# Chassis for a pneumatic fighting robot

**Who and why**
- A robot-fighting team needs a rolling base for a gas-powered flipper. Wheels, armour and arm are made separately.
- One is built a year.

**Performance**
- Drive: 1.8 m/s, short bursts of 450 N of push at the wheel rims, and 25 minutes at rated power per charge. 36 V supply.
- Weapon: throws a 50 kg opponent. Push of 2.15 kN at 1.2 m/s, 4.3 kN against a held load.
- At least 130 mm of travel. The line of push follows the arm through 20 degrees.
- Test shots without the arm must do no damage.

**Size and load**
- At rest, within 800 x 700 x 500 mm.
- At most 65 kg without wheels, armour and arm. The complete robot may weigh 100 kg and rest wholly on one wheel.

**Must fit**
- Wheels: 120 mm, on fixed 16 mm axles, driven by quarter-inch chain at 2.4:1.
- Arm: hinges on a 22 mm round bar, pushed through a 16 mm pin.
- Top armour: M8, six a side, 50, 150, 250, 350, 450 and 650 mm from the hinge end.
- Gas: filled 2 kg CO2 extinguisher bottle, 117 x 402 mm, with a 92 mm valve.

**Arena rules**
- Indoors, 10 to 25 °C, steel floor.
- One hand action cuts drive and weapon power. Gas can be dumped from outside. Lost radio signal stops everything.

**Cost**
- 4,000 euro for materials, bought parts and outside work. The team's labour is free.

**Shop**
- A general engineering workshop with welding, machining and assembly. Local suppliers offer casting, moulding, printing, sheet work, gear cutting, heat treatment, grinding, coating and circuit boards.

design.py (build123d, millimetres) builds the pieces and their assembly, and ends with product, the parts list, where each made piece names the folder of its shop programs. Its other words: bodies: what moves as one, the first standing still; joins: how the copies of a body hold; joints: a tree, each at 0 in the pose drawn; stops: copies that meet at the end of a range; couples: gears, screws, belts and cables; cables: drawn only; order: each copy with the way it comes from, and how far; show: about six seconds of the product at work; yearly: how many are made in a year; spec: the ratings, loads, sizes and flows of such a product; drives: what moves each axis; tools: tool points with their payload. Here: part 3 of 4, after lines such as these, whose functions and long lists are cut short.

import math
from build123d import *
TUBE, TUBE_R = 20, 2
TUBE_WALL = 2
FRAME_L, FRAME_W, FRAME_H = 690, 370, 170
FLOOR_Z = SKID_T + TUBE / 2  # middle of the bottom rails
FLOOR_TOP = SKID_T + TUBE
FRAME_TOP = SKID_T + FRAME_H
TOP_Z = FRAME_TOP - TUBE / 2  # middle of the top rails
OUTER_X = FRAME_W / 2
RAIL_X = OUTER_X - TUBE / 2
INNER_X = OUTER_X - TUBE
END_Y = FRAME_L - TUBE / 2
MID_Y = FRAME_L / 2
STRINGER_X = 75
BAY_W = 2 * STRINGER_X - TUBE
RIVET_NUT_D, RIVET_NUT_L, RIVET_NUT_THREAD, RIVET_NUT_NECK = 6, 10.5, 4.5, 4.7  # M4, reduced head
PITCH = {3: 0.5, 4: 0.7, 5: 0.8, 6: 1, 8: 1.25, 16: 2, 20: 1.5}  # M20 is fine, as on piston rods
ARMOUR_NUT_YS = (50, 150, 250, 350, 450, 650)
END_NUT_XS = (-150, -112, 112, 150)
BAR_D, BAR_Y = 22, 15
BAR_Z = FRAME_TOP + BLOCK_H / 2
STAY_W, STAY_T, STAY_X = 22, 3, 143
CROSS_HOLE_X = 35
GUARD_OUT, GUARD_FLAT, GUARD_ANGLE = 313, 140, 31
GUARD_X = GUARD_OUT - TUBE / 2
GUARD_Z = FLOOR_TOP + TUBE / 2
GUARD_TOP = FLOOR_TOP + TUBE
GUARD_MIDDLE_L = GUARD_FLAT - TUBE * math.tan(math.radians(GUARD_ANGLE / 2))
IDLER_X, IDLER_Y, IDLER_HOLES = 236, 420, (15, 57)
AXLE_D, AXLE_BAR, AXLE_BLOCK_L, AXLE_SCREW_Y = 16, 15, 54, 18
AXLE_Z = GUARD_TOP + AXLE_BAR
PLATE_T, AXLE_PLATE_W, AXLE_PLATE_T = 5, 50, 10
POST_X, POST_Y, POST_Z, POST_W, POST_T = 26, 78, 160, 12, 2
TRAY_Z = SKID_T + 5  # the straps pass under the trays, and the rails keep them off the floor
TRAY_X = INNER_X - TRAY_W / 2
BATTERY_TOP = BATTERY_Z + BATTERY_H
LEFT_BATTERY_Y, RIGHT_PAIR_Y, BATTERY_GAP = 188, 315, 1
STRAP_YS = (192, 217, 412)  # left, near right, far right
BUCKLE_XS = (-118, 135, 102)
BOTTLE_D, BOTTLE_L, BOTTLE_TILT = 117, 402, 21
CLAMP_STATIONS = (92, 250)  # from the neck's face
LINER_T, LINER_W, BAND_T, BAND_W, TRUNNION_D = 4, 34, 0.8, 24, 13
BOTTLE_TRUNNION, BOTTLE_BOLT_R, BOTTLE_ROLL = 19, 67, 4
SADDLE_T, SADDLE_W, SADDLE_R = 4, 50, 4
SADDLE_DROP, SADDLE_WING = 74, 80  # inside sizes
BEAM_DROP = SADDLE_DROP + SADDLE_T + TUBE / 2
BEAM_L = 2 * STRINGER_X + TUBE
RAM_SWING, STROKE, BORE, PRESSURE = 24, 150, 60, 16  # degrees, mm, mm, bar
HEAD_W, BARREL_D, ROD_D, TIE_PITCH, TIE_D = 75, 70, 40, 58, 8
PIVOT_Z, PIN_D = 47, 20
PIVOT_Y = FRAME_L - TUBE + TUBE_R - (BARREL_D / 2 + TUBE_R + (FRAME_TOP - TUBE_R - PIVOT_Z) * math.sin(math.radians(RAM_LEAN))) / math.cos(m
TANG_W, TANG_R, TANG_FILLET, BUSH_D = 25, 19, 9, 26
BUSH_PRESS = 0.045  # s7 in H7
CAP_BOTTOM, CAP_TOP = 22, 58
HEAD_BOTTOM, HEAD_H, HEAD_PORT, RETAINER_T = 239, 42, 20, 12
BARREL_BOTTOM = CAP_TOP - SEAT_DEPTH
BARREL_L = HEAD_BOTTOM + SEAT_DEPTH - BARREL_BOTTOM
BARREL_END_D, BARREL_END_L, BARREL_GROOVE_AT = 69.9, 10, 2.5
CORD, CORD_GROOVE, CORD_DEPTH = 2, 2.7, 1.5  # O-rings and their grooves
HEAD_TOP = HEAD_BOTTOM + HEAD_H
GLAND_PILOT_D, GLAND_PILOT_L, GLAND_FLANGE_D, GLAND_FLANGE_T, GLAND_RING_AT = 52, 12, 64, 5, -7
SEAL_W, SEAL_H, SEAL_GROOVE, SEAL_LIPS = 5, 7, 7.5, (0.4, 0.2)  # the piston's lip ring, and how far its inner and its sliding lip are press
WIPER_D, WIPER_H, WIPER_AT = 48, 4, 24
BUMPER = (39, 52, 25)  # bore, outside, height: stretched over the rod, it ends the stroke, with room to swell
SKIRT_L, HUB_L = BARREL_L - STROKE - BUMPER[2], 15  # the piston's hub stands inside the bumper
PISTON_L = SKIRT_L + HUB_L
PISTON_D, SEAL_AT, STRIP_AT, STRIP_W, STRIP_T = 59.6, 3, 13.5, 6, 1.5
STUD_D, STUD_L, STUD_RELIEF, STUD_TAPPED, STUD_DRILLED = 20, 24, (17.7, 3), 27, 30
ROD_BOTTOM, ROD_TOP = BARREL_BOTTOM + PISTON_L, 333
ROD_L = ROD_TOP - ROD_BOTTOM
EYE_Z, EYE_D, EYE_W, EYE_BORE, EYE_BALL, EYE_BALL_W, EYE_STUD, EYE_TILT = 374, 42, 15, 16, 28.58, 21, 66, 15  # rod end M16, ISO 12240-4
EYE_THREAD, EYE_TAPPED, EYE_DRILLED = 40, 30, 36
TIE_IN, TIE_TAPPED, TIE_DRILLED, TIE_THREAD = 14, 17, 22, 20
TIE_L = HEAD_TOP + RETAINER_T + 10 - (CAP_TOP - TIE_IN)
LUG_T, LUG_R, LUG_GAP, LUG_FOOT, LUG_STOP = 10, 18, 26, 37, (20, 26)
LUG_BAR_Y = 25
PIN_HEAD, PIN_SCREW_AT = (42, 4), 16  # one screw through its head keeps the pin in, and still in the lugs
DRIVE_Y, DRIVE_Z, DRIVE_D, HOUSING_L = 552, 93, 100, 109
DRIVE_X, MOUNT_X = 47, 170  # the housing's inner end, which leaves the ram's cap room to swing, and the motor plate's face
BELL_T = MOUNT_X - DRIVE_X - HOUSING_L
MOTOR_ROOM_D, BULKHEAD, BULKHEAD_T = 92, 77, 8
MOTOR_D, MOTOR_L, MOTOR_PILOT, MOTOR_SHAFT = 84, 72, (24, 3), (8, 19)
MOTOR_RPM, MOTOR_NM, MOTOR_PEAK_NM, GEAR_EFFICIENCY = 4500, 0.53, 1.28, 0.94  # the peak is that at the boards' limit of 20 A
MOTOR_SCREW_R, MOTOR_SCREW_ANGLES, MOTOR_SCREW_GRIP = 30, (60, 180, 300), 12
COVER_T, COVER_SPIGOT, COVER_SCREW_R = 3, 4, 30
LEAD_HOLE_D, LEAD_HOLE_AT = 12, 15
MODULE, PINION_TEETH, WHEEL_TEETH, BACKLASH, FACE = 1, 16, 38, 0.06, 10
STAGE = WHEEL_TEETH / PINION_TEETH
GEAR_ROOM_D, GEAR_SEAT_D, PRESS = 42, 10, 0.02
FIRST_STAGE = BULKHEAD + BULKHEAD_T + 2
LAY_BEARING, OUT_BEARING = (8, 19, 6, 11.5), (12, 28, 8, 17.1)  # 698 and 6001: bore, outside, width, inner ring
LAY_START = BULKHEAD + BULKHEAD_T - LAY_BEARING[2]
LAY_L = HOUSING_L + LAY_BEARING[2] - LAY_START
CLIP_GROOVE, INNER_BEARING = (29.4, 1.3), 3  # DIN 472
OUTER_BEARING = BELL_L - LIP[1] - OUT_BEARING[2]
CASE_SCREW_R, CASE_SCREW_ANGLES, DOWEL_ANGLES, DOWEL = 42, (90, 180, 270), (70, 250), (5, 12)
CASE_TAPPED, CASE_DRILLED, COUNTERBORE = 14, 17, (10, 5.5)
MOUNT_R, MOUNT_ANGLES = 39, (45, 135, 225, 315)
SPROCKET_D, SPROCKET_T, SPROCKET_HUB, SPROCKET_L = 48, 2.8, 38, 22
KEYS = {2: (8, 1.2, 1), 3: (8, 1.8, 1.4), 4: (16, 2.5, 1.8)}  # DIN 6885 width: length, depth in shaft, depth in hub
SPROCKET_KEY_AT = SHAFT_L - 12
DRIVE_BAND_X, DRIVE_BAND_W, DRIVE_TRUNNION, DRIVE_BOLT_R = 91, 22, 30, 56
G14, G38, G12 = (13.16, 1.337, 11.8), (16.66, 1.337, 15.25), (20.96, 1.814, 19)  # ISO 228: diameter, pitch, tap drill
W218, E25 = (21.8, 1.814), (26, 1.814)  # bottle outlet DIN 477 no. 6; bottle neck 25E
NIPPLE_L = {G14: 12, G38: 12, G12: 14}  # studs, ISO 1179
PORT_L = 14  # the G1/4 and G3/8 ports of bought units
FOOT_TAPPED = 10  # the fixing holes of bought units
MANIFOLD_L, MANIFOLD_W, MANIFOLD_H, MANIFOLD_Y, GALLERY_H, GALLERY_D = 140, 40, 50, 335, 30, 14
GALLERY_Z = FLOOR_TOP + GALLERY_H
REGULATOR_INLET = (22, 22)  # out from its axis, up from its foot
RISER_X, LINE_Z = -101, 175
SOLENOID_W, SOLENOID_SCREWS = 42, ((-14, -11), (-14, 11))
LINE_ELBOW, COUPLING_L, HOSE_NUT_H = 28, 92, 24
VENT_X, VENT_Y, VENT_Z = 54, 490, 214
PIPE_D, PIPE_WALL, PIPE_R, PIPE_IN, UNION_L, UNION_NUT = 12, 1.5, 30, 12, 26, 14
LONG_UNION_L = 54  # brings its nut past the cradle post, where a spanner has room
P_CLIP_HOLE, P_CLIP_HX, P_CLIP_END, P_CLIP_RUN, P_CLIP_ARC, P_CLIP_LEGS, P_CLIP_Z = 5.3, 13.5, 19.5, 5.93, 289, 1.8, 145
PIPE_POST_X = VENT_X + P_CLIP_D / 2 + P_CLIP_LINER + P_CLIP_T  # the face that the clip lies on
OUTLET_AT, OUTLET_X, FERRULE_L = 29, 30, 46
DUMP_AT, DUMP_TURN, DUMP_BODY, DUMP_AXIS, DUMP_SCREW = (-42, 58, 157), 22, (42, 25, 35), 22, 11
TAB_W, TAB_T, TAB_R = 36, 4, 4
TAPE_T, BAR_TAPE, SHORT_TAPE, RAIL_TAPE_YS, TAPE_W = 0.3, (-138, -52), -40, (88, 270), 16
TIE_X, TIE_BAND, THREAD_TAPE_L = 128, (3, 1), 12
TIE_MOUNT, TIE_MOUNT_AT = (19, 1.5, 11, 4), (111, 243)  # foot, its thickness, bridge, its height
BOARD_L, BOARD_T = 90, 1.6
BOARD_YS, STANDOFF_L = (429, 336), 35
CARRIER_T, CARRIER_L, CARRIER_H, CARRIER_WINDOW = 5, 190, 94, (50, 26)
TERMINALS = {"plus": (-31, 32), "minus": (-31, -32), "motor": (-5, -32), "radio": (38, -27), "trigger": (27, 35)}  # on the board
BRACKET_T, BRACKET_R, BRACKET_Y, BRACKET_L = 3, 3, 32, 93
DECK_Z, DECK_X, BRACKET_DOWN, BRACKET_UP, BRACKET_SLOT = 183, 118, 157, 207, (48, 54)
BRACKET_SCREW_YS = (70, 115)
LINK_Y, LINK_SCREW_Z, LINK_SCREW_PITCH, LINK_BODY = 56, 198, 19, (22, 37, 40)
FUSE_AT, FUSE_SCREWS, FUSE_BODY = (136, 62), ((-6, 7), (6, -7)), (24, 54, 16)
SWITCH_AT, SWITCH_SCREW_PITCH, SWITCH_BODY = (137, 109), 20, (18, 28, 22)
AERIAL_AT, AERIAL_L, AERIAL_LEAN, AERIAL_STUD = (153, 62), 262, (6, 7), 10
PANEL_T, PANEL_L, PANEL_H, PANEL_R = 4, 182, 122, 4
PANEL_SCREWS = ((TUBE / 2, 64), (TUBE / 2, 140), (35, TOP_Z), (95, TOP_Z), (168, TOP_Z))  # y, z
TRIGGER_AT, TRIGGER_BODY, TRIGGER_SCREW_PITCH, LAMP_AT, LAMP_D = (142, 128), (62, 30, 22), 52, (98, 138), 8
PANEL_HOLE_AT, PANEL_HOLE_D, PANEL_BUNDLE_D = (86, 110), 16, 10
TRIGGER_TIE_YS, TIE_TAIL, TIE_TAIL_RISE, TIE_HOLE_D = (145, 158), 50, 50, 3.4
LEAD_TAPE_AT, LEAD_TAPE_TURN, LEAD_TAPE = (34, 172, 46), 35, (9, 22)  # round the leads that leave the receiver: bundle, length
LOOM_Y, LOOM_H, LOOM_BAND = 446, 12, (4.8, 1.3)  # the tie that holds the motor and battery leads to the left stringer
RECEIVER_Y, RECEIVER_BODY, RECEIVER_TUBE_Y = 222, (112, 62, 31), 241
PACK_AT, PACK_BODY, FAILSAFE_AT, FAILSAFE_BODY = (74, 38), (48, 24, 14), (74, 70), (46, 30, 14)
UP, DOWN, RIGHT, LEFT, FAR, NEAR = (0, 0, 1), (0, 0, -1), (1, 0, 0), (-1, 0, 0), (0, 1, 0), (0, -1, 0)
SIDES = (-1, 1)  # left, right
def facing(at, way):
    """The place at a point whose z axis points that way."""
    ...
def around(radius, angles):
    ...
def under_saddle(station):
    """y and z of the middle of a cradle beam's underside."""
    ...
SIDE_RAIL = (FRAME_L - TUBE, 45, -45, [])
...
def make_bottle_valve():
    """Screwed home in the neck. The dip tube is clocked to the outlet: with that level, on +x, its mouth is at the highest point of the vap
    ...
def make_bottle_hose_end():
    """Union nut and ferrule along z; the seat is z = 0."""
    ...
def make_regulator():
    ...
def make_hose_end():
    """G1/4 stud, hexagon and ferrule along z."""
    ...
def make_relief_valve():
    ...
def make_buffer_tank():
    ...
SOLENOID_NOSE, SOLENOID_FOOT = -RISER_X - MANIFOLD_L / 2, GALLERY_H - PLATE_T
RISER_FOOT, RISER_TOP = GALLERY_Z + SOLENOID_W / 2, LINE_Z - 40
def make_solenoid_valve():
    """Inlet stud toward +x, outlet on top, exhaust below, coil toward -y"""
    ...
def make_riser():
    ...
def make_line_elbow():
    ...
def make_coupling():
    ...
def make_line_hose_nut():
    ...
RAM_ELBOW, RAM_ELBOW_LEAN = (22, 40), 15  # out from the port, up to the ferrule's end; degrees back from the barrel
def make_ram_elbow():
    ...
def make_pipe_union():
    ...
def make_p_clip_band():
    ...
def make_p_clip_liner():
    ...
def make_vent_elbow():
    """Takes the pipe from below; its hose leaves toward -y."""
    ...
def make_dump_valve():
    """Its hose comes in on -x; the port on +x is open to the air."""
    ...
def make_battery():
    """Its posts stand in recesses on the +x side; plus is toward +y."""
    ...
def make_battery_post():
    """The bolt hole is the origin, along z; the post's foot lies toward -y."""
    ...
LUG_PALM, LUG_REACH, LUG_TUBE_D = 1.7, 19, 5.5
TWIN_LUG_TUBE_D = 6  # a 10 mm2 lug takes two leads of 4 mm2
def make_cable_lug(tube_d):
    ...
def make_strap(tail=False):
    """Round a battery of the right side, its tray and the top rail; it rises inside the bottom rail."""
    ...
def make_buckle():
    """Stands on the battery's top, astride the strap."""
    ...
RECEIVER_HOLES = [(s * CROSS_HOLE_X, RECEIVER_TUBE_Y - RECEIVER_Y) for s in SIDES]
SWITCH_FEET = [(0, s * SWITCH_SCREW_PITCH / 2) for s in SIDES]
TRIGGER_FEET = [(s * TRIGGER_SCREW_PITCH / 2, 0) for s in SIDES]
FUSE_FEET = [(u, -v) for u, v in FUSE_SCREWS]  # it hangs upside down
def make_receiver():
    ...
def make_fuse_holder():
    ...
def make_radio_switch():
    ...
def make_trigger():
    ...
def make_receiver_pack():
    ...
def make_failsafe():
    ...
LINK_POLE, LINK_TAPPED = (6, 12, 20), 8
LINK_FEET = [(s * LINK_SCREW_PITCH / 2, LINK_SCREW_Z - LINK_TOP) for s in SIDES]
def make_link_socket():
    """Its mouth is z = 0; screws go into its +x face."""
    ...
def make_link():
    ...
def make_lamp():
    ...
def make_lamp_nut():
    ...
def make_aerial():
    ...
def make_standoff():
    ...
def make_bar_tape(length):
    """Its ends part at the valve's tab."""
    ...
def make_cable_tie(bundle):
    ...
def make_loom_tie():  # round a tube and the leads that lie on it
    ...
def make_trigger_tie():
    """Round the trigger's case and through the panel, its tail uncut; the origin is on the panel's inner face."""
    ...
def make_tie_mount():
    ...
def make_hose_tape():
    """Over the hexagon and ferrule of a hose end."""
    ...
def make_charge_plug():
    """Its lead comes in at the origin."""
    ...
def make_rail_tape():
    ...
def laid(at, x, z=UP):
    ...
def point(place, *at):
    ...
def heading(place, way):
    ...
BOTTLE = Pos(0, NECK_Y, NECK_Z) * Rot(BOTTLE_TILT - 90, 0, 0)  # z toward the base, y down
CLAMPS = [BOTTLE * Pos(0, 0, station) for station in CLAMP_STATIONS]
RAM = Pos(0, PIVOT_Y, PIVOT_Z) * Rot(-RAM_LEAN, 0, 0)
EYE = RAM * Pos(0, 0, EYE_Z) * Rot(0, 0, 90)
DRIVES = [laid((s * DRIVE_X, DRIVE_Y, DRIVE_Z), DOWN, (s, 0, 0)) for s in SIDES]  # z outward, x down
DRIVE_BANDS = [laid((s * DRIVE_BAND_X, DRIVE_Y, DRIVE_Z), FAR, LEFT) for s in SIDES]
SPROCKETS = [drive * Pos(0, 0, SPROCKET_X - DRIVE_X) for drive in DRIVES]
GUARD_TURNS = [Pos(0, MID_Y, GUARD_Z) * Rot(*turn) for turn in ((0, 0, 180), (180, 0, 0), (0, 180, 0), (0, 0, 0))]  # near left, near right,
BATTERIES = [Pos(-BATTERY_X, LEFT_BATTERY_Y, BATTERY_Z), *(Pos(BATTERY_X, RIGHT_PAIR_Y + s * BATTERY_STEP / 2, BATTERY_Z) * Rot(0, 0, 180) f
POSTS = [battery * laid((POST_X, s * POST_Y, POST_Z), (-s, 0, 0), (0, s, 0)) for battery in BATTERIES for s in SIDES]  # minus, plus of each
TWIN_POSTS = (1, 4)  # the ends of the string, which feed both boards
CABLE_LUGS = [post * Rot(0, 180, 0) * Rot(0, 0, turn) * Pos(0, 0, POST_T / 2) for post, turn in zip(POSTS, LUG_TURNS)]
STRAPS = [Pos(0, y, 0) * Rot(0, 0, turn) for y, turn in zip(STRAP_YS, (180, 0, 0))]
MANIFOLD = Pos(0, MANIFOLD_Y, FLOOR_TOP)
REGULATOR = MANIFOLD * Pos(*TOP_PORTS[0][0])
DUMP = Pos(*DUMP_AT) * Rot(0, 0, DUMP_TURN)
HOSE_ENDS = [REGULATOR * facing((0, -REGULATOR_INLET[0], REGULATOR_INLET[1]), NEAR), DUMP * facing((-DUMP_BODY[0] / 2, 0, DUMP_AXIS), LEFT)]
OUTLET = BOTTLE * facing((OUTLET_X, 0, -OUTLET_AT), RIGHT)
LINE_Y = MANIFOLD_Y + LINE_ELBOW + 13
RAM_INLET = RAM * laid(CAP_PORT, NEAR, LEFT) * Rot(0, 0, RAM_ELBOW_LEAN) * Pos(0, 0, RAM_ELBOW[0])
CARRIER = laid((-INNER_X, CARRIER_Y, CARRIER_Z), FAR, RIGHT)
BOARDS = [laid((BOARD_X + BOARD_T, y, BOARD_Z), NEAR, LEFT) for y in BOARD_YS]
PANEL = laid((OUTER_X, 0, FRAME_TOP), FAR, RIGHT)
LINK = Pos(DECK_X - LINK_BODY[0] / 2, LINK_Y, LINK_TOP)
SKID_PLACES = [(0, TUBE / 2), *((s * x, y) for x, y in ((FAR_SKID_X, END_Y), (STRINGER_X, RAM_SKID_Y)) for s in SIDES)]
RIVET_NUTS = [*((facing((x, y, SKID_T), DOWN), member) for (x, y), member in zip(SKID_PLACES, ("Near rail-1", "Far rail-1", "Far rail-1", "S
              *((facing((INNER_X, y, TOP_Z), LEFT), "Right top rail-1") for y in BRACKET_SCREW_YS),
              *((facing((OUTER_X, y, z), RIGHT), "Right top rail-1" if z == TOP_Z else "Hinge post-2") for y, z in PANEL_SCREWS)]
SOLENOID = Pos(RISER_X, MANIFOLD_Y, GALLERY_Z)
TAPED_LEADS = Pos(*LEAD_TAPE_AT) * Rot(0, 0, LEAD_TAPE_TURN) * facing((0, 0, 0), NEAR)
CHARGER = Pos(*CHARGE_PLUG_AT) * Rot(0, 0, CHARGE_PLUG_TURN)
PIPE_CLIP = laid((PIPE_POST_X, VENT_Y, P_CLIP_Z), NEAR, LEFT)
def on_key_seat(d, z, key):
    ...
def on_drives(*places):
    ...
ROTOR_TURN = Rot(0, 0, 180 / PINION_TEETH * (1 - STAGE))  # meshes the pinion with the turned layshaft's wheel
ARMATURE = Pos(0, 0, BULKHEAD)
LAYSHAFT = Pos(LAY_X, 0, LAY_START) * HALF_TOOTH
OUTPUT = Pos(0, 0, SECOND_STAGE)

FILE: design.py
if __name__ == "__main__":
    side_rail, hinge_post, post, stringer = make_side_rail(), make_hinge_post(), make_post(), make_stringer()
    lug_bar, cross_tube, guard_middle, guard_arm, idler_arm = make_lug_bar(), make_cross_tube(), make_guard_middle(), make_guard_arm(), make_idler_arm()
    cradle_beam, near_post, far_post, saddle = make_cradle_beam(), make_near_cradle_post(), make_far_cradle_post(), make_saddle()
    hinge_block, axle_seat, axle_cap, axle_plate = make_hinge_block(), make_axle_seat(), make_axle_cap(), make_axle_plate()
    motor_plate, bearer, ram_lug, skid, tie_rod = make_motor_plate(), make_bearer(), make_ram_lug(), make_skid(), make_tie_rod()
    housing, bell, cover, motor, armature = make_drive_housing(), make_end_bell(), make_drive_cover(), make_motor(), make_armature()
    pinion, wheel, layshaft, output_shaft, sprocket = make_motor_pinion(), make_gear_wheel(), make_layshaft(), make_output_shaft(), make_sprocket()
    lay_inner, lay_outer, out_inner, out_outer = (ring(b) for b in (LAY_BEARING, OUT_BEARING) for ring in (make_inner_ring, make_outer_ring))
    drive_band = make_band_clamp(DRIVE_D / 2, DRIVE_BAND_W, DRIVE_TRUNNION, DRIVE_BOLT_R, DRIVE_Z - FLOOR_TOP - PLATE_T, 6)
    bottle_band = make_band_clamp(BOTTLE_D / 2 + LINER_T, BAND_W, BOTTLE_TRUNNION, BOTTLE_BOLT_R, SADDLE_DROP, 8, BOTTLE_ROLL)
    liner, battery, battery_post, buckle, strap = make_liner(), make_battery(), make_battery_post(), make_buckle(), make_strap()
    cable_lug, twin_lug = make_cable_lug(LUG_TUBE_D), make_cable_lug(TWIN_LUG_TUBE_D)
    board, standoff, hose_end, grommet, dowel, rail_tape = make_controller_board(), make_standoff(), make_hose_end(), make_grommet(LEAD_HOLE_D, 4.5), make_dowel(), make_rail_tape()
    barrel_ring, bore_clip = make_o_ring(BARREL_GROOVE_D), make_bore_circlip()
    nut, lock_nut, key = {d: make_nut(d) for d in (6, 8, 16)}, {d: make_lock_nut(d) for d in LOCK_NUT_H}, {width: make_key(width) for width in KEYS}
    cap = {size: make_cap_screw(*size) for size in ((4, 8), (4, 16), (5, 8), (5, 12), (5, 20), (6, 12), (6, 16), (6, 25), (8, 16))}
    button = {size: make_button_screw(*size) for size in ((3, 10), (4, 12), (4, 16))}
    sunk = {size: make_sunk_screw(*size) for size in ((3, 10), (4, 16))}
    bolt = {size: make_hex_bolt(*size) for size in ((5, 12), (6, 80), (6, 90))}
    set_screw, rivet_nut, trigger_tie = make_set_screw(5, 10), make_rivet_nut(), make_trigger_tie()

    lay_bearings = on_drives(*(LAYSHAFT * Pos(0, 0, z) for z in (0, LAY_L - LAY_BEARING[2])))
    out_bearings = on_drives(*(Pos(0, 0, HOUSING_L + z) for z in (INNER_BEARING, OUTER_BEARING)))
    rolled = [clamp * Rot(0, 0, -BOTTLE_ROLL) for clamp in CLAMPS]
    bottle_seat, drive_seat = (trunnion + TRUNNION_D / 2 - 2 for trunnion in (BOTTLE_TRUNNION, DRIVE_TRUNNION))
    key_crown = OUT_BEARING[0] / 2 - KEYS[4][1] + 4
    pipe_y = MANIFOLD_Y + MANIFOLD_W / 2

    assembly = Compound(children=[
        *[laid((s * RAIL_X, MID_Y - s * SIDE_RAIL[0] / 2, FLOOR_Z), (0, s, 0)) * side_rail for s in SIDES],  # Side rail
        Pos(-RAIL_X, TUBE / 2, FLOOR_Z) * make_near_rail(),  # Near rail-1
        laid((RAIL_X, END_Y, FLOOR_Z), LEFT) * make_far_rail(),  # Far rail-1
        laid((RAIL_X, END_Y, TOP_Z), LEFT) * make_top_end_rail(),  # Top end rail-1
        laid((-RAIL_X, TUBE, TOP_Z), FAR) * make_left_top_rail(),  # Left top rail-1
        laid((RAIL_X, TUBE, TOP_Z), FAR) * make_right_top_rail(),  # Right top rail-1
        *[laid((s * RAIL_X, TUBE / 2, FLOOR_TOP), UP, (-s, 0, 0)) * hinge_post for s in SIDES],  # Hinge post
        *[laid((x, END_Y, FLOOR_TOP), UP, LEFT) * post for x in (-RAIL_X, RAIL_X, -STRINGER_X, STRINGER_X)],  # Post
        *[laid((s * STRINGER_X, TUBE, FLOOR_Z), FAR) * stringer for s in SIDES],  # Stringer
        *[Pos(-BAY_W / 2, PIVOT_Y + s * LUG_BAR_Y, FLOOR_Z) * lug_bar for s in SIDES],  # Lug bar
        *[Pos(-BAY_W / 2, y, FLOOR_Z) * cross_tube for y in (RECEIVER_TUBE_Y, MANIFOLD_Y)],  # Cross tube
        *[laid((s * GUARD_X, MID_Y - s * GUARD_MIDDLE_L / 2, GUARD_Z), (0, s, 0)) * guard_middle for s in SIDES],  # Guard middle
        *[turn * Pos(GUARD_X, GUARD_MIDDLE_L / 2, 0) * Rot(0, 0, 90 + GUARD_ANGLE) * guard_arm for turn in GUARD_TURNS],  # Guard arm
        *[laid((s * IDLER_X, IDLER_Y, GUARD_TOP + TUBE / 2), FAR, (0, 0, s)) * idler_arm for s in SIDES],  # Idler arm
        *[Pos(s * RAIL_X, BAR_Y, BAR_Z) * hinge_block for s in SIDES],  # Hinge block
        Pos(0, BAR_Y, BAR_Z) * make_cross_bar(),  # Cross bar-1
        Pos(STAY_X, BAR_Y, FLOOR_TOP) * make_stay(),  # Stay-1
        *[laid((s * GUARD_X, MID_Y, AXLE_Z), FAR) * axle_seat for s in SIDES],  # Axle seat
        *[laid((s * GUARD_X, MID_Y, AXLE_Z), FAR, DOWN) * axle_cap for s in SIDES],  # Axle cap
        *[Pos(s * GUARD_X, MID_Y + t * AXLE_SCREW_Y, AXLE_Z + AXLE_BAR) * cap[6, 25] for s in SIDES for t in SIDES],  # Axle cap screw
        *[laid((s * INNER_X, MID_Y, FLOOR_TOP), (0, s, 0), (s, 0, 0)) * axle_plate for s in SIDES],  # Axle plate
        *[laid((s * MOUNT_X, DRIVE_Y, DRIVE_Z), (0, s, 0), (s, 0, 0)) * motor_plate for s in SIDES],  # Motor plate
        *[laid((s * MOUNT_X, DRIVE_Y, FLOOR_TOP), (-s, 0, 0)) * bearer for s in SIDES],  # Bearer
        Pos(RISER_X, MANIFOLD_Y, FLOOR_TOP) * make_valve_shelf(),  # Valve shelf-1
        Pos(PIPE_POST_X + AXLE_BAR / 2, VENT_Y - P_CLIP_HX, FLOOR_TOP) * make_pipe_post(),  # Pipe post-1
        Pos(-TRAY_X, LEFT_BATTERY_Y, TRAY_Z) * make_left_tray(),  # Left tray-1
        Pos(TRAY_X, RIGHT_PAIR_Y, TRAY_Z) * make_right_tray(),  # Right tray-1
        *[laid((s * STRINGER_X, under_saddle(CLAMP_STATIONS[0])[0], FLOOR_TOP), UP, LEFT) * near_post for s in SIDES],  # Near cradle post
        *[laid((s * STRINGER_X, under_saddle(CLAMP_STATIONS[1])[0], FLOOR_TOP), UP, LEFT) * far_post for s in SIDES],  # Far cradle post
        *[clamp * Pos(-BEAM_L / 2, BEAM_DROP, 0) * cradle_beam for clamp in CLAMPS],  # Cradle beam
        *[clamp * laid((0, SADDLE_DROP + SADDLE_T, 0), RIGHT, NEAR) * saddle for clamp in CLAMPS],  # Saddle
        *[laid((x, PIVOT_Y, PIVOT_Z), FAR, RIGHT) * ram_lug for x in (-LUG_GAP / 2 - LUG_T, LUG_GAP / 2)],  # Ram lug
        Pos(DUMP_AT[0], BAR_Y + BAR_D / 2, DUMP_AT[2] - TAB_T) * make_valve_tab(),  # Valve tab-1
        *[Pos(s * RAIL_X, y, FRAME_TOP) * Rot(0, 0, 30) * nut[8] for s in SIDES for y in ARMOUR_NUT_YS],  # Armour nut
        *[laid((x, FRAME_L - TUBE, TOP_Z), RIGHT, NEAR) * nut[6] for x in END_NUT_XS],  # End nut
        *[place * rivet_nut for place, _ in RIVET_NUTS],  # Rivet nut
        *[Pos(x, y, 0) * skid for x, y in SKID_PLACES],  # Skid
        *[facing((x, y, (SKID_SINK - 2.24 * 4) / 2), DOWN) * sunk[4, 16] for x, y in SKID_PLACES],  # Skid screw
        laid((BAR_TAPE[0], BAR_Y, BAR_Z), DOWN, RIGHT) * make_bar_tape(BAR_TAPE[1] - BAR_TAPE[0]),  # Bar tape-1
        laid((SHORT_TAPE, BAR_Y, BAR_Z), DOWN, RIGHT) * make_bar_tape(TAPE_W),  # Short bar tape-1
        laid((TIE_X, BAR_Y, BAR_Z), NEAR, RIGHT) * make_cable_tie(BAR_D),  # Cable tie-1
        Pos(-STRINGER_X, LOOM_Y, FLOOR_Z) * make_loom_tie(),  # Loom tie-1
        *[Pos(-RAIL_X, y, TOP_Z) * rail_tape for y in RAIL_TAPE_YS],  # Rail tape

        RAM * make_ram_cap(),  # Ram cap-1
        RAM * facing((-TANG_W / 2, 0, 0), RIGHT) * make_ring(PIN_D, BUSH_D + BUSH_PRESS, TANG_W),  # Pivot bush-1
        RAM * Pos(0, 0, BARREL_BOTTOM) * make_barrel(),  # Barrel-1
        *[RAM * Pos(0, 0, BARREL_BOTTOM + BARREL_L / 2 + s * (BARREL_L / 2 - BARREL_GROOVE_AT - CORD_GROOVE / 2)) * barrel_ring for s in SIDES],  # Barrel O-ring
        RAM * Pos(0, 0, HEAD_BOTTOM) * make_ram_head(),  # Ram head-1
        RAM * Pos(0, 0, HEAD_TOP) * make_gland(),  # Gland-1
        RAM * Pos(0, 0, HEAD_TOP + GLAND_RING_AT + CORD_GROOVE / 2) * make_o_ring(GLAND_GROOVE_D),  # Gland O-ring-1
        RAM * Pos(0, 0, HEAD_TOP + WIPER_AT) * make_wiper(),  # Wiper-1
        RAM * Pos(0, 0, HEAD_TOP) * make_retainer(),  # Retainer-1
        *[RAM * Pos(x, y, CAP_TOP - TIE_IN) * tie_rod for x, y in TIE_PLACES],  # Tie rod
        *[RAM * Pos(x, y, HEAD_TOP + RETAINER_T) * nut[8] for x, y in TIE_PLACES],  # Tie rod nut
        RAM_INLET * make_ram_elbow(),  # Ram elbow-1
        RAM * Pos(0, 0, BARREL_BOTTOM) * make_piston(),  # Piston-1
        RAM * facing((0, 0, BARREL_BOTTOM + SEAL_AT + SEAL_GROOVE), DOWN) * make_u_cup(BORE - 2 * SEAL_W),  # Piston seal-1
        RAM * Pos(0, 0, BARREL_BOTTOM + STRIP_AT) * make_wear_strip(),  # Wear strip-1
        RAM * Pos(0, 0, ROD_BOTTOM) * make_piston_rod(),  # Piston rod-1
        RAM * Pos(0, 0, BARREL_BOTTOM + SKIRT_L) * make_ring(*BUMPER),  # Bumper-1
        RAM * Pos(0, 0, ROD_TOP) * nut[16],  # Eye lock nut-1
        EYE * make_rod_end(),  # Rod end-1
        EYE * make_rod_end_ball(),  # Rod end ball-1
        laid((-LUG_GAP / 2 - LUG_T, PIVOT_Y, PIVOT_Z), FAR, RIGHT) * make_pivot_pin(),  # Pivot pin-1
        facing((-LUG_GAP / 2 - LUG_T - PIN_HEAD[1], PIVOT_Y - PIN_SCREW_AT, PIVOT_Z), LEFT) * cap[5, 12],  # Pin screw-1

        *[drive * housing for drive in DRIVES],  # Drive housing
        *[place * bell for place in on_drives(Pos(0, 0, HOUSING_L))],  # End bell
        *[drive * cover for drive in DRIVES],  # Drive cover
        *[place * motor for place in on_drives(ARMATURE)],  # Motor
        *[place * armature for place in on_drives(ARMATURE * ROTOR_TURN)],  # Armature
        *[place * pinion for place in on_drives(Pos(0, 0, FIRST_STAGE) * ROTOR_TURN)],  # Motor pinion
        *[place * key[2] for place in on_drives(ROTOR_TURN * on_key_seat(MOTOR_SHAFT[0], FIRST_STAGE + FACE / 2, 2))],  # Pinion key
        *[place * layshaft for place in on_drives(LAYSHAFT)],  # Layshaft
        *[place * output_shaft for place in on_drives(OUTPUT)],  # Output shaft
        *[place * wheel for place in on_drives(LAYSHAFT * Pos(0, 0, FIRST_STAGE - LAY_START), OUTPUT)],  # Gear wheel
        *[place * key[3] for place in on_drives(LAYSHAFT * on_key_seat(GEAR_SEAT_D, LAY_KEY_AT, 3), OUTPUT * on_key_seat(GEAR_SEAT_D, FACE / 2, 3))],  # Wheel key
        *[place * lay_inner for place in lay_bearings],  # Lay inner ring
        *[place * lay_outer for place in lay_bearings],  # Lay outer ring
        *[place * out_inner for place in out_bearings],  # Output inner ring
        *[place * out_outer for place in out_bearings],  # Output outer ring
        *[place * bore_clip for place in on_drives(Pos(0, 0, HOUSING_L + INNER_BEARING - 1.25))],  # Bearing circlip
        *[place * sprocket for place in SPROCKETS],  # Sprocket
        *[place * key[4] for place in on_drives(OUTPUT * on_key_seat(OUT_BEARING[0], SPROCKET_KEY_AT, 4))],  # Sprocket key
        *[place * facing(at, way) * set_screw for place in SPROCKETS for at, way in (((key_crown + 10, 0, SET_SCREW_AT), RIGHT), ((0, SPROCKET_SEAT_D / 2 + 10, SET_SCREW_AT), FAR))],  # Sprocket set screw
        *[place * dowel for place in on_drives(*(Pos(x, y, HOUSING_L - DOWEL[1] / 2) for x, y in around(CASE_SCREW_R, DOWEL_ANGLES)))],  # Dowel
        *[place * cap[5, 20] for place in on_drives(*(Pos(x, y, BULKHEAD + MOTOR_SCREW_GRIP) for x, y in around(MOTOR_SCREW_R, MOTOR_SCREW_ANGLES)))],  # Motor screw
        *[place * cap[5, 20] for place in on_drives(*(Pos(x, y, HOUSING_L + BELL_T - COUNTERBORE[1]) for x, y in around(CASE_SCREW_R, CASE_SCREW_ANGLES)))],  # Case screw
        *[place * sunk[4, 16] for place in on_drives(*(facing((s * COVER_SCREW_R, 0, (SKID_SINK - 2.24 * 4) / 2 - COVER_T), DOWN) for s in SIDES))],  # Cover screw
        *[place * cap[6, 16] for place in on_drives(*(Pos(x, y, HOUSING_L + BELL_T + PLATE_T) for x, y in around(MOUNT_R, MOUNT_ANGLES)))],  # Mount screw
        *[place * grommet for place in on_drives(facing((-DRIVE_D / 2, 0, LEAD_HOLE_AT), LEFT))],  # Grommet
        *[place * drive_band for place in DRIVE_BANDS],  # Drive band
        *[place * facing((drive_seat, -DRIVE_BOLT_R, 0), RIGHT) * bolt[6, 80] for place in DRIVE_BANDS],  # Drive band bolt
        *[place * facing((-drive_seat, -DRIVE_BOLT_R, 0), LEFT) * lock_nut[6] for place in DRIVE_BANDS],  # Drive band nut
        *[facing((s * DRIVE_BAND_X, DRIVE_Y, FLOOR_TOP), DOWN) * cap[6, 12] for s in SIDES],  # Drive band screw

        BOTTLE * make_bottle(),  # Bottle-1
        BOTTLE * make_bottle_valve(),  # Bottle valve-1
        BOTTLE * Pos(0, 0, -THREAD_TAPE_L) * make_ring(E25[0], E25[0] + 4 * TAPE_T, THREAD_TAPE_L),  # Thread tape-1
        OUTLET * make_bottle_hose_end(),  # Bottle hose end-1
        *[clamp * bottle_band for clamp in CLAMPS],  # Bottle band
        *[clamp * liner for clamp in rolled],  # Band liner
        *[clamp * facing((bottle_seat, -BOTTLE_BOLT_R, 0), RIGHT) * bolt[6, 90] for clamp in rolled],  # Bottle band bolt
        *[clamp * facing((-bottle_seat, -BOTTLE_BOLT_R, 0), LEFT) * lock_nut[6] for clamp in rolled],  # Bottle band nut
        *[clamp * facing((0, BEAM_DROP - TUBE / 2 + TUBE_WALL, 0), FAR) * cap[8, 16] for clamp in CLAMPS],  # Bottle band screw
        MANIFOLD * make_manifold(),  # Manifold-1
        *[facing((s * CROSS_HOLE_X, MANIFOLD_Y, FLOOR_TOP - TUBE_WALL), DOWN) * cap[5, 12] for s in SIDES],  # Manifold screw
        REGULATOR * make_regulator(),  # Regulator-1
        MANIFOLD * Pos(*TOP_PORTS[1][0]) * make_relief_valve(),  # Relief valve-1
        MANIFOLD * facing(REAR_PORTS[0][0], FAR) * make_buffer_tank(),  # Buffer tank-1
        SOLENOID * make_solenoid_valve(),  # Solenoid valve-1
        *[SOLENOID * facing((x, y, -GALLERY_H), DOWN) * cap[5, 12] for x, y in SOLENOID_SCREWS],  # Solenoid screw
        Pos(RISER_X, MANIFOLD_Y, RISER_FOOT) * make_riser(),  # Riser-1
        Pos(RISER_X, MANIFOLD_Y, LINE_Z) * make_line_elbow(),  # Line elbow-1
        facing((RISER_X, LINE_Y, LINE_Z), FAR) * make_coupling(),  # Coupling-1
        facing((RISER_X, LINE_Y + COUPLING_L, LINE_Z), FAR) * make_line_hose_nut(),  # Line hose nut-1
        facing((VENT_X, pipe_y, GALLERY_Z), FAR) * make_pipe_union(),  # Pipe union-1
        Pos(VENT_X, pipe_y + LONG_UNION_L - PIPE_IN, GALLERY_Z) * make_vent_pipe(),  # Vent pipe-1
        PIPE_CLIP * make_p_clip_band(),  # Pipe clip-1
        PIPE_CLIP * make_p_clip_liner(),  # Pipe clip liner-1
        PIPE_CLIP * Pos(P_CLIP_HX, 0, P_CLIP_LEGS) * cap[5, 12],  # Pipe clip screw-1
        Pos(VENT_X, VENT_Y, VENT_Z) * make_vent_elbow(),  # Vent elbow-1
        DUMP * make_dump_valve(),  # Dump valve-1
        *[DUMP * facing((s * DUMP_SCREW, 0, -TAB_T), DOWN) * cap[5, 12] for s in SIDES],  # Dump valve screw
        *[place * hose_end for place in HOSE_ENDS],  # Hose end
        HOSE_ENDS[1] * make_hose_tape(),  # Hose tape-1

        *[place * battery for place in BATTERIES],  # Battery
        *[place * battery_post for place in POSTS],  # Battery post
        *[place * cable_lug for k, place in enumerate(CABLE_LUGS) if k not in TWIN_POSTS],  # Cable lug

        *[CABLE_LUGS[k] * twin_lug for k in TWIN_POSTS],  # Twin lead lug
        *[place * Pos(0, 0, POST_T / 2) * bolt[5, 12] for place in POSTS],  # Post bolt
        *[place * Pos(0, 0, LUG_PALM) * Rot(0, 0, 30) * lock_nut[5] for place in CABLE_LUGS],  # Post nut
        STRAPS[0] * strap,  # Left strap-1
        STRAPS[1] * make_strap(tail=True),  # Long strap-1
        STRAPS[2] * strap,  # Right strap-1
        *[Pos(x, y, BATTERY_TOP) * Rot(0, 0, turn) * buckle for x, y, turn in zip(BUCKLE_XS, STRAP_YS, (180, 0, 0))],  # Buckle
        Pos(*TIE_MOUNT_AT, BATTERY_TOP) * make_tie_mount(),  # Tie mount-1
        CARRIER * make_board_carrier(),  # Board carrier-1
        *[CARRIER * facing((u, v, -TUBE_WALL), DOWN) * cap[4, 8] for u, v in CARRIER_HOLES[:2]],  # Carrier screw
        CARRIER * facing((*CARRIER_HOLES[2], -AXLE_PLATE_T), DOWN) * cap[4, 16],  # Carrier foot screw-1
        *[CARRIER * Pos(u, v, CARRIER_T) * standoff for u, v in CARRIER_STANDOFFS],  # Standoff
        *[CARRIER * facing((u, v, (CARRIER_SINK - 2.24 * 3) / 2), DOWN) * sunk[3, 10] for u, v in CARRIER_STANDOFFS],  # Standoff screw
        *[place * board for place in BOARDS],  # Controller board
        *[CARRIER * Pos(u, v, CARRIER_T + STANDOFF_L + BOARD_T) * button[3, 10] for u, v in CARRIER_STANDOFFS],  # Board screw
        Pos(DECK_X, BRACKET_Y, DECK_Z) * make_link_bracket(),  # Link bracket-1
        *[facing((INNER_X - BRACKET_T, y, TOP_Z), LEFT) * button[4, 16] for y in BRACKET_SCREW_YS],  # Bracket screw
        LINK * make_link_socket(),  # Link socket-1
        LINK * make_link(),  # Link-1
        *[facing((DECK_X + BRACKET_T, y, LINK_SCREW_Z), RIGHT) * button[3, 10] for y in LINK_HOLE_YS],  # Socket screw
        laid((*FUSE_AT, DECK_Z - BRACKET_T), RIGHT, DOWN) * make_fuse_holder(),  # Fuse holder-1
        *[Pos(x, y, DECK_Z) * button[4, 12] for x, y in FUSE_HOLES],  # Fuse holder screw
        Pos(*SWITCH_AT, DECK_Z) * make_radio_switch(),  # Radio switch-1
        *[facing((x, y, DECK_Z - BRACKET_T), DOWN) * button[3, 10] for x, y in SWITCH_HOLES],  # Switch screw
        Pos(*AERIAL_AT, DECK_Z) * make_aerial(),  # Aerial-1
        facing((*AERIAL_AT, DECK_Z - BRACKET_T), DOWN) * lock_nut[4],  # Aerial nut-1
        PANEL * make_side_panel(),  # Side panel-1
        *[facing((OUTER_X + PANEL_T, y, z), RIGHT) * button[4, 16] for y, z in PANEL_SCREWS],  # Panel screw
        facing((OUTER_X + PANEL_T, *PANEL_HOLE_AT), RIGHT) * make_grommet(PANEL_HOLE_D, PANEL_T),  # Panel grommet-1
        facing((OUTER_X - 3, *PANEL_HOLE_AT), LEFT) * make_cable_tie(PANEL_BUNDLE_D),  # Panel tie-1
        laid((OUTER_X + PANEL_T, *TRIGGER_AT), FAR, RIGHT) * make_trigger(),  # Trigger-1
        *[facing((OUTER_X, y, z), LEFT) * button[3, 10] for y, z in TRIGGER_HOLES],  # Trigger screw
        *[Pos(OUTER_X, y, TRIGGER_AT[1]) * trigger_tie for y in TRIGGER_TIE_YS],  # Trigger tie
        facing((OUTER_X + PANEL_T, *LAMP_AT), RIGHT) * make_lamp(),  # Power lamp-1
        facing((OUTER_X, *LAMP_AT), LEFT) * make_lamp_nut(),  # Lamp nut-1
        Pos(0, RECEIVER_Y, FLOOR_TOP) * make_receiver(),  # Receiver-1
        *[facing((s * CROSS_HOLE_X, RECEIVER_TUBE_Y, FLOOR_TOP - TUBE_WALL), DOWN) * cap[5, 8] for s in SIDES],  # Receiver screw
        Pos(*PACK_AT, FLOOR_TOP) * make_receiver_pack(),  # Receiver pack-1
        Pos(*FAILSAFE_AT, FLOOR_TOP) * make_failsafe(),  # Failsafe-1
        TAPED_LEADS * make_ring(LEAD_TAPE[0], LEAD_TAPE[0] + 2 * TAPE_T, LEAD_TAPE[1]),  # Lead tape-1
        CHARGER * make_charge_plug(),  # Charge plug-1
    ])


# ================================================================ the product
def copies(name, *numbers):
    return [f"{name}-{n}" for n in numbers]


def each(name, count):
    return copies(name, *range(1, count + 1))


def of_side(name, side, count=1):
    """The copies of the left (1) or right (2) side, count to a side."""
    return copies(name, *range((side - 1) * count + 1, side * count + 1))


def made(name, material, finish):
    return {name: {"folder": name.lower().replace(" ", "_"), "material": material, "finish": finish}}


def unit(name, material, finish, grams, *threads):
    return {"bought": name, "material": material, "finish": finish, "grams": grams, **({"threads": list(threads)} if threads else {})}


def thread(male, size, at, way, length):
    d, pitch = size[:2] if isinstance(size, tuple) else (size, PITCH[size])
    return {"male": male, "d": d, "pitch": pitch, "from": list(at), "to": [a + w * length for a, w in zip(at, way)]}


def stud(size, at=(0, 0, 0), way=DOWN):
    return thread(True, size, at, way, NIPPLE_L[size])


def port(size, at=(0, 0, 0), way=UP):
    return thread(False, size, at, way, PORT_L)


def feet(size, places, foot=0):
    return [thread(False, size, (x, y, foot), UP, FOOT_TAPPED) for x, y in places]


def put(names, way=UP, travel=60, **more):
    return {"put": [names] if isinstance(names, str) else names, "from": list(way), "travel": travel, **more}


def led(names, *moves):
    """Comes in by several straight moves, given from its place outward."""
    return {"put": [names] if isinstance(names, str) else names, "path": [list(move) for move in moves]}


def first(*names):
    return {"put": list(names)}


def wound(names, how="wound"):
    return {"put": [names] if isinstance(names, str) else names, "in_place": how}


def group(name, *steps):
    return {"group": name, "steps": list(steps)}


def back(way):
    return tuple(-v for v in way)


def cable(d, finish, start, leaving, between, end, arriving, on_ram=0):
    """The last on_ram points swing with the ram."""
    spots = [Vector(p) for p in (start, *between, end)]
    ways = [Vector(leaving), *((b - a).normalized() + (c - b).normalized() for a, b, c in zip(spots, spots[1:], spots[2:])), Vector(arriving)]
    bodies = ["chassis"] * (len(spots) - on_ram) + ["ram"] * on_ram
    return {"d": d, "finish": finish, "through": [[body, [round(v, 2) for v in p], [round(v, 3) for v in w.normalized()]] for body, p, w in zip(bodies, spots, ways)]}


def lug_end(k):
    """Where the wire leaves a battery's lug, and which way."""
    tube_d = TWIN_LUG_TUBE_D if k in TWIN_POSTS else LUG_TUBE_D
    return point(CABLE_LUGS[k], LUG_REACH, 0, tube_d / 2), heading(CABLE_LUGS[k], RIGHT)


def into_lug(k):
    return lug_end(k)[0], back(lug_end(k)[1])


def terminal(board_number, name):
    u, v = TERMINALS[name]
    return point(BOARDS[board_number - 1], u, v, BOARD_T + 4), DOWN if v > 0 else UP


def ferrule(place, length=FERRULE_L):
    return point(place, 0, 0, length), heading(place, UP)


def into_ferrule(place):
    return ferrule(place)[0], back(ferrule(place)[1])


STEEL, PRIMER, BLACK = "mild steel S235", "#6e4a34 paint", "blackened steel"
FRAME_PIECES = ("Side rail", "Near rail", "Far rail", "Top end rail", "Left top rail", "Right top rail", "Hinge post", "Post", "Stringer", "Lug bar", "Cross tube", "Guard middle", "Guard arm", "Idler arm",
                "Hinge block", "Cross bar", "Stay", "Axle seat", "Axle cap", "Axle plate", "Motor plate", "Bearer", "Left tray", "Right tray", "Near cradle post", "Far cradle post", "Cradle beam", "Saddle", "Ram lug", "Valve tab",
                "Valve shelf", "Pipe post")
MADE = [*((name, STEEL, PRIMER) for name in FRAME_PIECES), ("Skid", "acetal (POM)", "#5a4636 plastic"),
        *((name, "steel C45", BLACK) for name in ("Ram cap", "Ram head", "Retainer")), ("Barrel", "structural steel S355", BLACK), ("Gland", "brass C360", "brass"),
        ("Piston", "aluminium 6061-T6", "aluminium"), ("Piston rod", "steel C45", "chrome"), ("Tie rod", "alloy steel 42CrMo4", BLACK), ("Pivot pin", "alloy steel 42CrMo4", BLACK),
        *((name, "aluminium 6061-T6", "aluminium") for name in ("Drive housing", "End bell", "Drive cover", "Manifold")),
        *((name, "case-hardening steel 16MnCr5", "steel") for name in ("Motor pinion", "Gear wheel", "Layshaft")), ("Output shaft", "alloy steel 42CrMo4", "steel"),
        ("Vent pipe", STEEL, "zinc steel"), ("Controller board", "FR4", "green"), ("Board carrier", "aluminium 5052-H32", "aluminium"), ("Link bracket", "aluminium 5052-H32", "aluminium"), ("Side panel", "PC", "clear")]
STANDARD = {"Axle cap screw": "ISO4762 M6x25", "Skid screw": "ISO10642 M4x16", "Tie rod nut": "ISO4032 M8", "Sprocket set screw": "ISO4026 M5x10", "Dowel": "ISO2338 5x12",
            "Barrel O-ring": f"ORING {BARREL_GROOVE_D:g}x{CORD}", "Gland O-ring": f"ORING {GLAND_GROOVE_D:g}x{CORD}",
            "Lay inner ring": "BEARING 698", "Lay outer ring": "BEARING 698", "Output inner ring": "BEARING 6001", "Output outer ring": "BEARING 6001",
            "Motor screw": "ISO4762 M5x20", "Case screw": "ISO4762 M5x20", "Cover screw": "ISO10642 M4x16", "Mount screw": "ISO4762 M6x16",
            "Drive band bolt": "ISO4017 M6x80", "Drive band nut": "ISO7040 M6", "Drive band screw": "ISO4762 M6x12", "Bottle band bolt": "ISO4017 M6x90", "Bottle band nut": "ISO7040 M6", "Bottle band screw": "ISO4762 M8x16",
            "Pin screw": "ISO4762 M5x12", "Manifold screw": "ISO4762 M5x12", "Solenoid screw": "ISO4762 M5x12", "Pipe clip screw": "ISO4762 M5x12", "Dump valve screw": "ISO4762 M5x12", "Post bolt": "ISO4017 M5x12", "Post nut": "ISO7040 M5",
            "Carrier screw": "ISO4762 M4x8", "Carrier foot screw": "ISO4762 M4x16", "Standoff screw": "ISO10642 M3x10",
            "Board screw": "ISO7380 M3x10", "Bracket screw": "ISO7380 M4x16", "Socket screw": "ISO7380 M3x10", "Fuse holder screw": "ISO7380 M4x12", "Switch screw": "ISO7380 M3x10", "Aerial nut": "ISO10511 M4",
            "Panel screw": "ISO7380 M4x16", "Trigger screw": "ISO7380 M3x10", "Receiver screw": "ISO4762 M5x8"}
MOTOR_NAME = f"brushed DC motor 84 mm, 36 V 250 W, {MOTOR_RPM} rpm, with internal fan"
BATTERY_NAME = "sealed lead-acid battery 12 V 17 Ah, M5 posts"
ROD_END_NAME = "rod end M16, male, right-hand, bore 16, 23.2 kN"
STRAP_NAME = "lashing strap 25 mm with cam buckle"
P_CLIP_NAME = "P-clip 12 mm, band 12 wide, rubber-lined steel, M5"
LINK_NAME = "two-pole battery connector 50 A, socket with shorting plug"
BOUGHT = {
    "Armour nut": unit("unplated nut M8, 13 across flats, for welding", STEEL, "steel", 5, thread(False, 8, (0, 0, 0), UP, HEXAGONS[8][1])),
    "End nut": unit("unplated nut M6, 10 across flats, for welding", STEEL, "steel", 2.4, thread(False, 6, (0, 0, 0), UP, HEXAGONS[6][1])),
    "Rivet nut": unit("blind rivet nut M4, reduced head, sheet 0.5-3, steel", "zinc steel", "zinc steel", 1.1, thread(False, 4, (0, 0, -RIVET_NUT_L), UP, RIVET_NUT_THREAD)),
    "Bar tape": unit("cloth duct tape, silver", "fabric", "#c4c7cb plastic", 2),
    **{name: unit("cloth duct tape, silver, torn narrow", "fabric", "#c4c7cb plastic", 0.5) for name in ("Short bar tape", "Rail tape", "Hose tape", "Lead tape")},
    **{name: unit("nylon tie 3 mm, tail cut off", "PA6", "black plastic", 0.3) for name in ("Cable tie", "Panel tie")},
    "Loom tie": unit("nylon tie 4.8 mm, tail cut off", "PA6", "black plastic", 1),
    "Trigger tie": unit("nylon tie 3 mm", "PA6", "black plastic", 0.5),
    "Tie mount": unit("self-adhesive mount for cable ties, 19 x 19", "PA6", "white plastic", 1),
    "Charge plug": unit("two-pole charging plug for a receiver pack, 3 A", "PA6", "white plastic", 1),
    "Thread tape": unit("PTFE thread sealing tape 12 mm", "PTFE", "white plastic", 1),
    "Pivot bush": unit("sintered bronze bush 20 x 26 x 25", "sintered bronze", "bronze", 36),
    "Piston seal": unit("pneumatic lip ring 50 x 60 x 7, low-temperature nitrile rubber, 25 bar", "rubber NBR", "black rubber", 5.8),
    "Wiper": unit("rod wiper 40 x 48 x 4, nitrile rubber", "rubber NBR", "black rubber", 2.3),
    "Wear strip": unit("piston guide strip 6 x 1.5, filled PTFE", "PTFE", "#7a6a50 plastic", 4),
    "Bumper": unit("polyurethane buffer ring 39 x 52 x 25, 90 Shore A", "TPU", "#c8a038 rubber", 27),
    "Eye lock nut": unit("heavy hexagon nut EN 14399 M16", "zinc steel", "zinc steel", 44, thread(False, 16, (0, 0, 0), UP, HEXAGONS[16][1])),
    "Rod end": unit(ROD_END_NAME, "zinc steel", "zinc steel", 132, thread(True, 16, (0, 0, -EYE_STUD), UP, EYE_THREAD)),
    "Rod end ball": unit(ROD_END_NAME, "bearing steel", "chrome", 53),
    "Bearing circlip": unit("bore circlip DIN 472 28 x 1.2, groove 29.4 x 1.3", "spring steel", BLACK, 1.8),
    "Ram elbow": unit("adjustable elbow G3/8 with swaged end for textile-braid hose DN6, 75 bar", "zinc steel", "zinc steel", 130, stud(G38, (0, 0, -RAM_ELBOW[0]))),
    "Motor": unit(MOTOR_NAME, "steel", "black paint", 1050, *(thread(False, 5, (x, y, 0), DOWN, 10) for x, y in around(MOTOR_SCREW_R, MOTOR_SCREW_ANGLES)), *(thread(False, 4, (s * COVER_SCREW_R, 0, -MOTOR_L), UP, 10) for s in SIDES)),
    "Armature": unit(MOTOR_NAME, "steel", "steel", 650),
    **{name: unit(f"parallel key DIN6885 A {w} x {w} x {KEYS[w][0]}, steel C45", "steel C45", "bright steel", grams) for name, w, grams in (("Pinion key", 2, 0.2), ("Wheel key", 3, 0.5), ("Sprocket key", 4, 1.9))},
    "Sprocket": unit("sprocket ANSI 25, 22 teeth, bore 12, keyway 4", "steel C45", BLACK, 180, *(thread(False, 5, (w[0] * SPROCKET_HUB / 2, w[1] * SPROCKET_HUB / 2, SET_SCREW_AT), back(w), 11) for w in (RIGHT, FAR))),
    "Grommet": unit("rubber grommet 8 x 12 for a 4 mm wall", "rubber", "black rubber", 1),
    "Panel grommet": unit("rubber grommet 12 x 16 for a 4 mm wall", "rubber", "black rubber", 1.5),
    "Drive band": unit("hinge-bolt band clamp 97-104 mm with M6 boss", "stainless steel 304", "stainless steel", 105, thread(False, 6, (0, DRIVE_Z - FLOOR_TOP - PLATE_T, 0), NEAR, 11)),
    "Bottle band": unit("hinge-bolt band clamp 122-130 mm with M8 boss", "stainless steel 304", "stainless steel", 125, thread(False, 8, (0, SADDLE_DROP, 0), NEAR, 10.5)),
    "Band liner": unit("rubber clamp liner 34 x 4", "rubber EPDM", "black rubber", 60),
    "Bottle": unit("CO2 extinguisher bottle 2 kg, aluminium, 250 bar test, filled", "aluminium", "#d8300c paint", 4700, thread(False, E25, (0, 0, 0), UP, 22)),
    "Bottle valve": unit("CO2 bottle valve 25E to W21.8, key operated, with burst disc and bent anti-siphon tube, 200 bar", "brass", "brass", 420, thread(True, E25, (0, 0, -13), UP, 33), thread(True, W218, (OUTLET_X, 0, -OUTLET_AT), LEFT, 13)),
    "Bottle hose end": unit("union nut W21.8 with swaged hose end DN6, 250 bar", "brass", "brass", 110, thread(False, W218, (0, 0, 0), DOWN, 12)),
    "Hose end": unit("swaged hose end DN6, G1/4 male, 250 bar", "zinc steel", "zinc steel", 60, stud(G14)),
    "Regulator": unit(f"CO2 pressure regulator G1/4, Kv 0.5, 200 bar in, set to {PRESSURE} bar", "brass", "brass", 420, stud(G14), port(G14, (0, -REGULATOR_INLET[0], REGULATOR_INLET[1]), FAR)),
    "Relief valve": unit("safety relief valve G1/4, set to 19 bar", "brass", "brass", 80, stud(G14)),
    "Buffer tank": unit("gas buffer tank 0.55 l, G1/2, 30 bar", "aluminium", "grey paint", 300, stud(G12)),
    "Solenoid valve": unit("solenoid valve 3/2, G3/8, Kv 2, 25 bar, 36 V DC 8 W, closed at rest", "brass", "brass", 560, stud(G38, (SOLENOID_NOSE, 0, 0), RIGHT), port(G38, (0, 0, SOLENOID_W / 2), DOWN), *feet(5, SOLENOID_SCREWS, -SOLENOID_FOOT)),
    "Riser": unit("long hexagon nipple G3/8", "brass", "brass", 110, stud(G38), stud(G38, (0, 0, RISER_TOP - RISER_FOOT), UP)),
    "Line elbow": unit("swivel elbow G3/8, female to male, 250 bar", "steel", "#b9a56a metal", 190, port(G38, (0, 0, RISER_TOP - LINE_Z)), stud(G38, (0, LINE_ELBOW + 13, 0), FAR)),
    "Coupling": unit("full-flow quick coupling G3/8, 35 bar", "brass", "brass", 290, port(G38), stud(G38, (0, 0, COUPLING_L), UP)),
    "Line hose nut": unit("screw-on end for textile-braid hose DN6, G3/8 female, 75 bar", "steel", "#b9a56a metal", 70, port(G38)),
    "Pipe union": unit("cutting-ring union 12L, G1/4 male, long", "zinc steel", "zinc steel", 80, stud(G14)),
    "Pipe clip": unit(P_CLIP_NAME, "zinc steel", "zinc steel", 5.9),
    "Pipe clip liner": unit(P_CLIP_NAME, "rubber", "black rubber", 1.3),
    "Vent elbow": unit("cutting-ring elbow 12L with swaged hose end DN6", "steel", "#b9a56a metal", 150),
    "Dump valve": unit("block ball valve G1/4, key operated, 500 bar", "steel", "#b9a56a metal", 290, port(G14, (-DUMP_BODY[0] / 2, 0, DUMP_AXIS), RIGHT), *feet(5, [(s * DUMP_SCREW, 0) for s in SIDES])),
    "Battery": unit(BATTERY_NAME, "ABS", "#a9abb0 plastic", 5800),
    "Battery post": unit(BATTERY_NAME, "brass", "tin", 4),
    "Cable lug": unit("bare ring terminal 6 mm2, M5", "copper, tinned", "tin", 2.2),
    "Twin lead lug": unit("bare ring terminal 10 mm2, M5", "copper, tinned", "tin", 2.6),
    "Left strap": unit(STRAP_NAME, "fabric", "#3a302a fabric", 20),
    "Long strap": unit(STRAP_NAME, "fabric", "#c8452a fabric", 27),
    "Right strap": unit(STRAP_NAME, "fabric", "#c8452a fabric", 20),
    "Buckle": unit(STRAP_NAME, "zinc", "zinc steel", 32),
    "Standoff": unit("hexagon standoff M3 x 35, female-female, 5.5 across flats, brass", "brass", "brass", 6, thread(False, 3, (0, 0, 0), UP, STANDOFF_L)),
    "Link socket": unit(LINK_NAME, "PC", "#e8320f plastic", 40, *(thread(False, 3, (LINK_BODY[0] / 2, y, z), LEFT, LINK_TAPPED) for y, z in LINK_FEET)),
    "Link": unit(LINK_NAME, "PC", "#e8320f plastic", 22),
    "Fuse holder": unit("MIDI fuse holder with fuse 40 A 58 V", "PA6-GF30", "black plastic", 35, *feet(4, FUSE_FEET)),
    "Radio switch": unit("receiver slide switch 6 V 3 A, boxed, with charging lead", "ABS", "black plastic", 12, *feet(3, SWITCH_FEET)),
    "Aerial": unit("whip aerial 40 MHz, insulated from its M4 stud, with lead", "steel", "white plastic", 12, thread(True, 4, (0, 0, 0), DOWN, AERIAL_STUD)),
    "Trigger": unit("radio-control relay switch 36 V 5 A, opto-coupled, off without pulses", "PC", "#c9ccd0 plastic", 30, *feet(3, TRIGGER_FEET)),
    "Power lamp": unit("panel indicator lamp 8 mm, LED, 36 V DC", "brass", "chrome", 6, thread(True, (LAMP_D, 0.75), (0, 0, 0), DOWN, 14)),
    "Lamp nut": unit("panel nut M8 x 0.75", "brass", "chrome", 1, thread(False, (LAMP_D, 0.75), (0, 0, 0), UP, 2)),
    "Receiver": unit("radio receiver 40 MHz, 6 channels, 4.8 V, in a die-cast box", "aluminium", "#8d9394 paint", 190, *feet(5, RECEIVER_HOLES)),
    "Receiver pack": unit("NiMH receiver battery 4.8 V 600 mAh, with resettable fuse and plug", "PVC", "#1c9e8c plastic", 48),
    "Failsafe": unit("in-line radio failsafe 4.8 V, 3 channels, neutral on lost or bad pulses", "ABS", "#a3a9b0 plastic", 18),
}

pieces = {name: entry for piece in MADE for name, entry in made(*piece).items()} | {name: {"bought": size} for name, size in STANDARD.items()} | BOUGHT
pieces["Axle cap screw"]["finish"] = pieces["Tie rod nut"]["finish"] = BLACK
pieces["Stay"]["finish"] = "#7d7a72 paint"
for name in ("Fuse holder screw", "Socket screw", "Bracket screw", "Panel screw"):
    pieces[name]["finish"] = "zinc steel"
pieces["Tie rod"]["threads"] = [thread(True, TIE_D, (0, 0, 0), UP, TIE_IN), thread(True, TIE_D, (0, 0, TIE_L), DOWN, TIE_THREAD)]
pieces["Ram cap"]["threads"] = [thread(False, TIE_D, (x, y, CAP_TOP), DOWN, TIE_TAPPED) for x, y in TIE_PLACES]
pieces["Piston rod"]["threads"] = [thread(True, STUD_D, (0, 0, -STUD_L), UP, STUD_L - STUD_RELIEF[1]), thread(False, EYE_BORE, (0, 0, ROD_L), DOWN, EYE_TAPPED)]
pieces["Piston"]["threads"] = [thread(False, STUD_D, (0, 0, PISTON_L), DOWN, STUD_TAPPED)]

for name in ("Pipe clip liner", "Bearing circlip", "Wear strip", "Thread tape", "Cable tie", "Loom tie", "Panel tie", "Trigger tie", "Bottle band"):
    pieces[name]["flexible"] = True

bodies = {
    "chassis": ["Side rail-1"],
    "ram": ["Ram cap-1", "Pivot bush-1", "Barrel-1", *each("Barrel O-ring", 2), "Ram head-1", "Gland-1", "Gland O-ring-1", "Wiper-1", "Retainer-1", *each("Tie rod", 4), *each("Tie rod nut", 4), "Ram elbow-1"],
    "rod": ["Piston rod-1", "Piston-1", "Piston seal-1", "Wear strip-1", "Bumper-1", "Eye lock nut-1", "Rod end-1"],
    "eye ball": ["Rod end ball-1"],
    "link": ["Link-1"],
}
RAM_UP, BOTTLE_UP, BOTTLE_DOWN = heading(RAM, UP), heading(BOTTLE, UP), heading(BOTTLE, FAR)
joints = [
    {"name": "ram swing", "type": "hinge", "on": "chassis", "moves": "ram", "at": [0, PIVOT_Y, PIVOT_Z], "axis": RIGHT, "range": [0, RAM_SWING], "holds_by": "load"},  # the arm swings it; unpinned, it leans on the end rail
    # air cushion and bumper stop the bare rod; the arm, which is off, needs a check strap of its own to end its throw
    # the gas only pushes: the arm's weight and cords, which are off with it, bring the rod back, and its pin keeps the rod from turning
    {"name": "ram stroke", "type": "slide", "on": "ram", "moves": "rod", "at": point(RAM, 0, 0, HEAD_TOP), "axis": RAM_UP, "range": [0, STROKE]},
    {"name": "rod eye", "type": "ball", "on": "rod", "moves": "eye ball", "at": point(RAM, 0, 0, EYE_Z), "axis": RIGHT, "range": {"tilt": [-EYE_TILT, EYE_TILT], "lean": [-EYE_TILT, EYE_TILT], "turn": [-180, 180]}},
    {"name": "link", "type": "slide", "on": "chassis", "moves": "link", "at": point(LINK, 0, 0, 0), "axis": UP, "range": [0, LINK_POLE[2] + 10], "comes_out": True, "holds_by": ["Link-1", "Link socket-1"]},
]
stops = [
    {"joint": "ram swing", "at": 0, "between": ["Barrel-1", "Top end rail-1"]},
    {"joint": "ram swing", "at": RAM_SWING, "between": ["Ram cap-1", "Ram lug-1"]},
    {"joint": "ram stroke", "at": 0, "between": ["Piston-1", "Ram cap-1"]},
    {"joint": "ram stroke", "at": STROKE, "between": ["Bumper-1", "Ram head-1"]},
    {"joint": "link", "at": 0, "between": ["Link-1", "Link socket-1"]},
]
RAM_FORCE = round(PRESSURE / 10 * math.pi * BORE ** 2 / 4, -2)
RAM_THRUST = round(0.95 * RAM_FORCE, -2)  # less the seals' friction
RATIO = STAGE ** 2
drives = [{"joint": "ram stroke", "by": ["Barrel-1", "Piston-1"], "rated": RAM_THRUST / 2, "peak": RAM_THRUST, "speed": 1200}]  # the speed holds up to the rated force; buffer tank and regulator feed the stroke together
couples = []

# MIG welds
welds = [("Stay-1", "Near rail-1"), ("Stay-1", "Cross bar-1"), ("Valve tab-1", "Cross bar-1"), ("Valve shelf-1", "Stringer-1"), ("Valve shelf-1", "Axle plate-1"), ("Pipe post-1", "Stringer-2"), *((nut, "Top end rail-1") for nut in each("End nut", 4)),
         *((post, rail) for post in each("Post", 4) for rail in ("Far rail-1", "Top end rail-1")), *zip(each("Saddle", 2), each("Cradle beam", 2))]
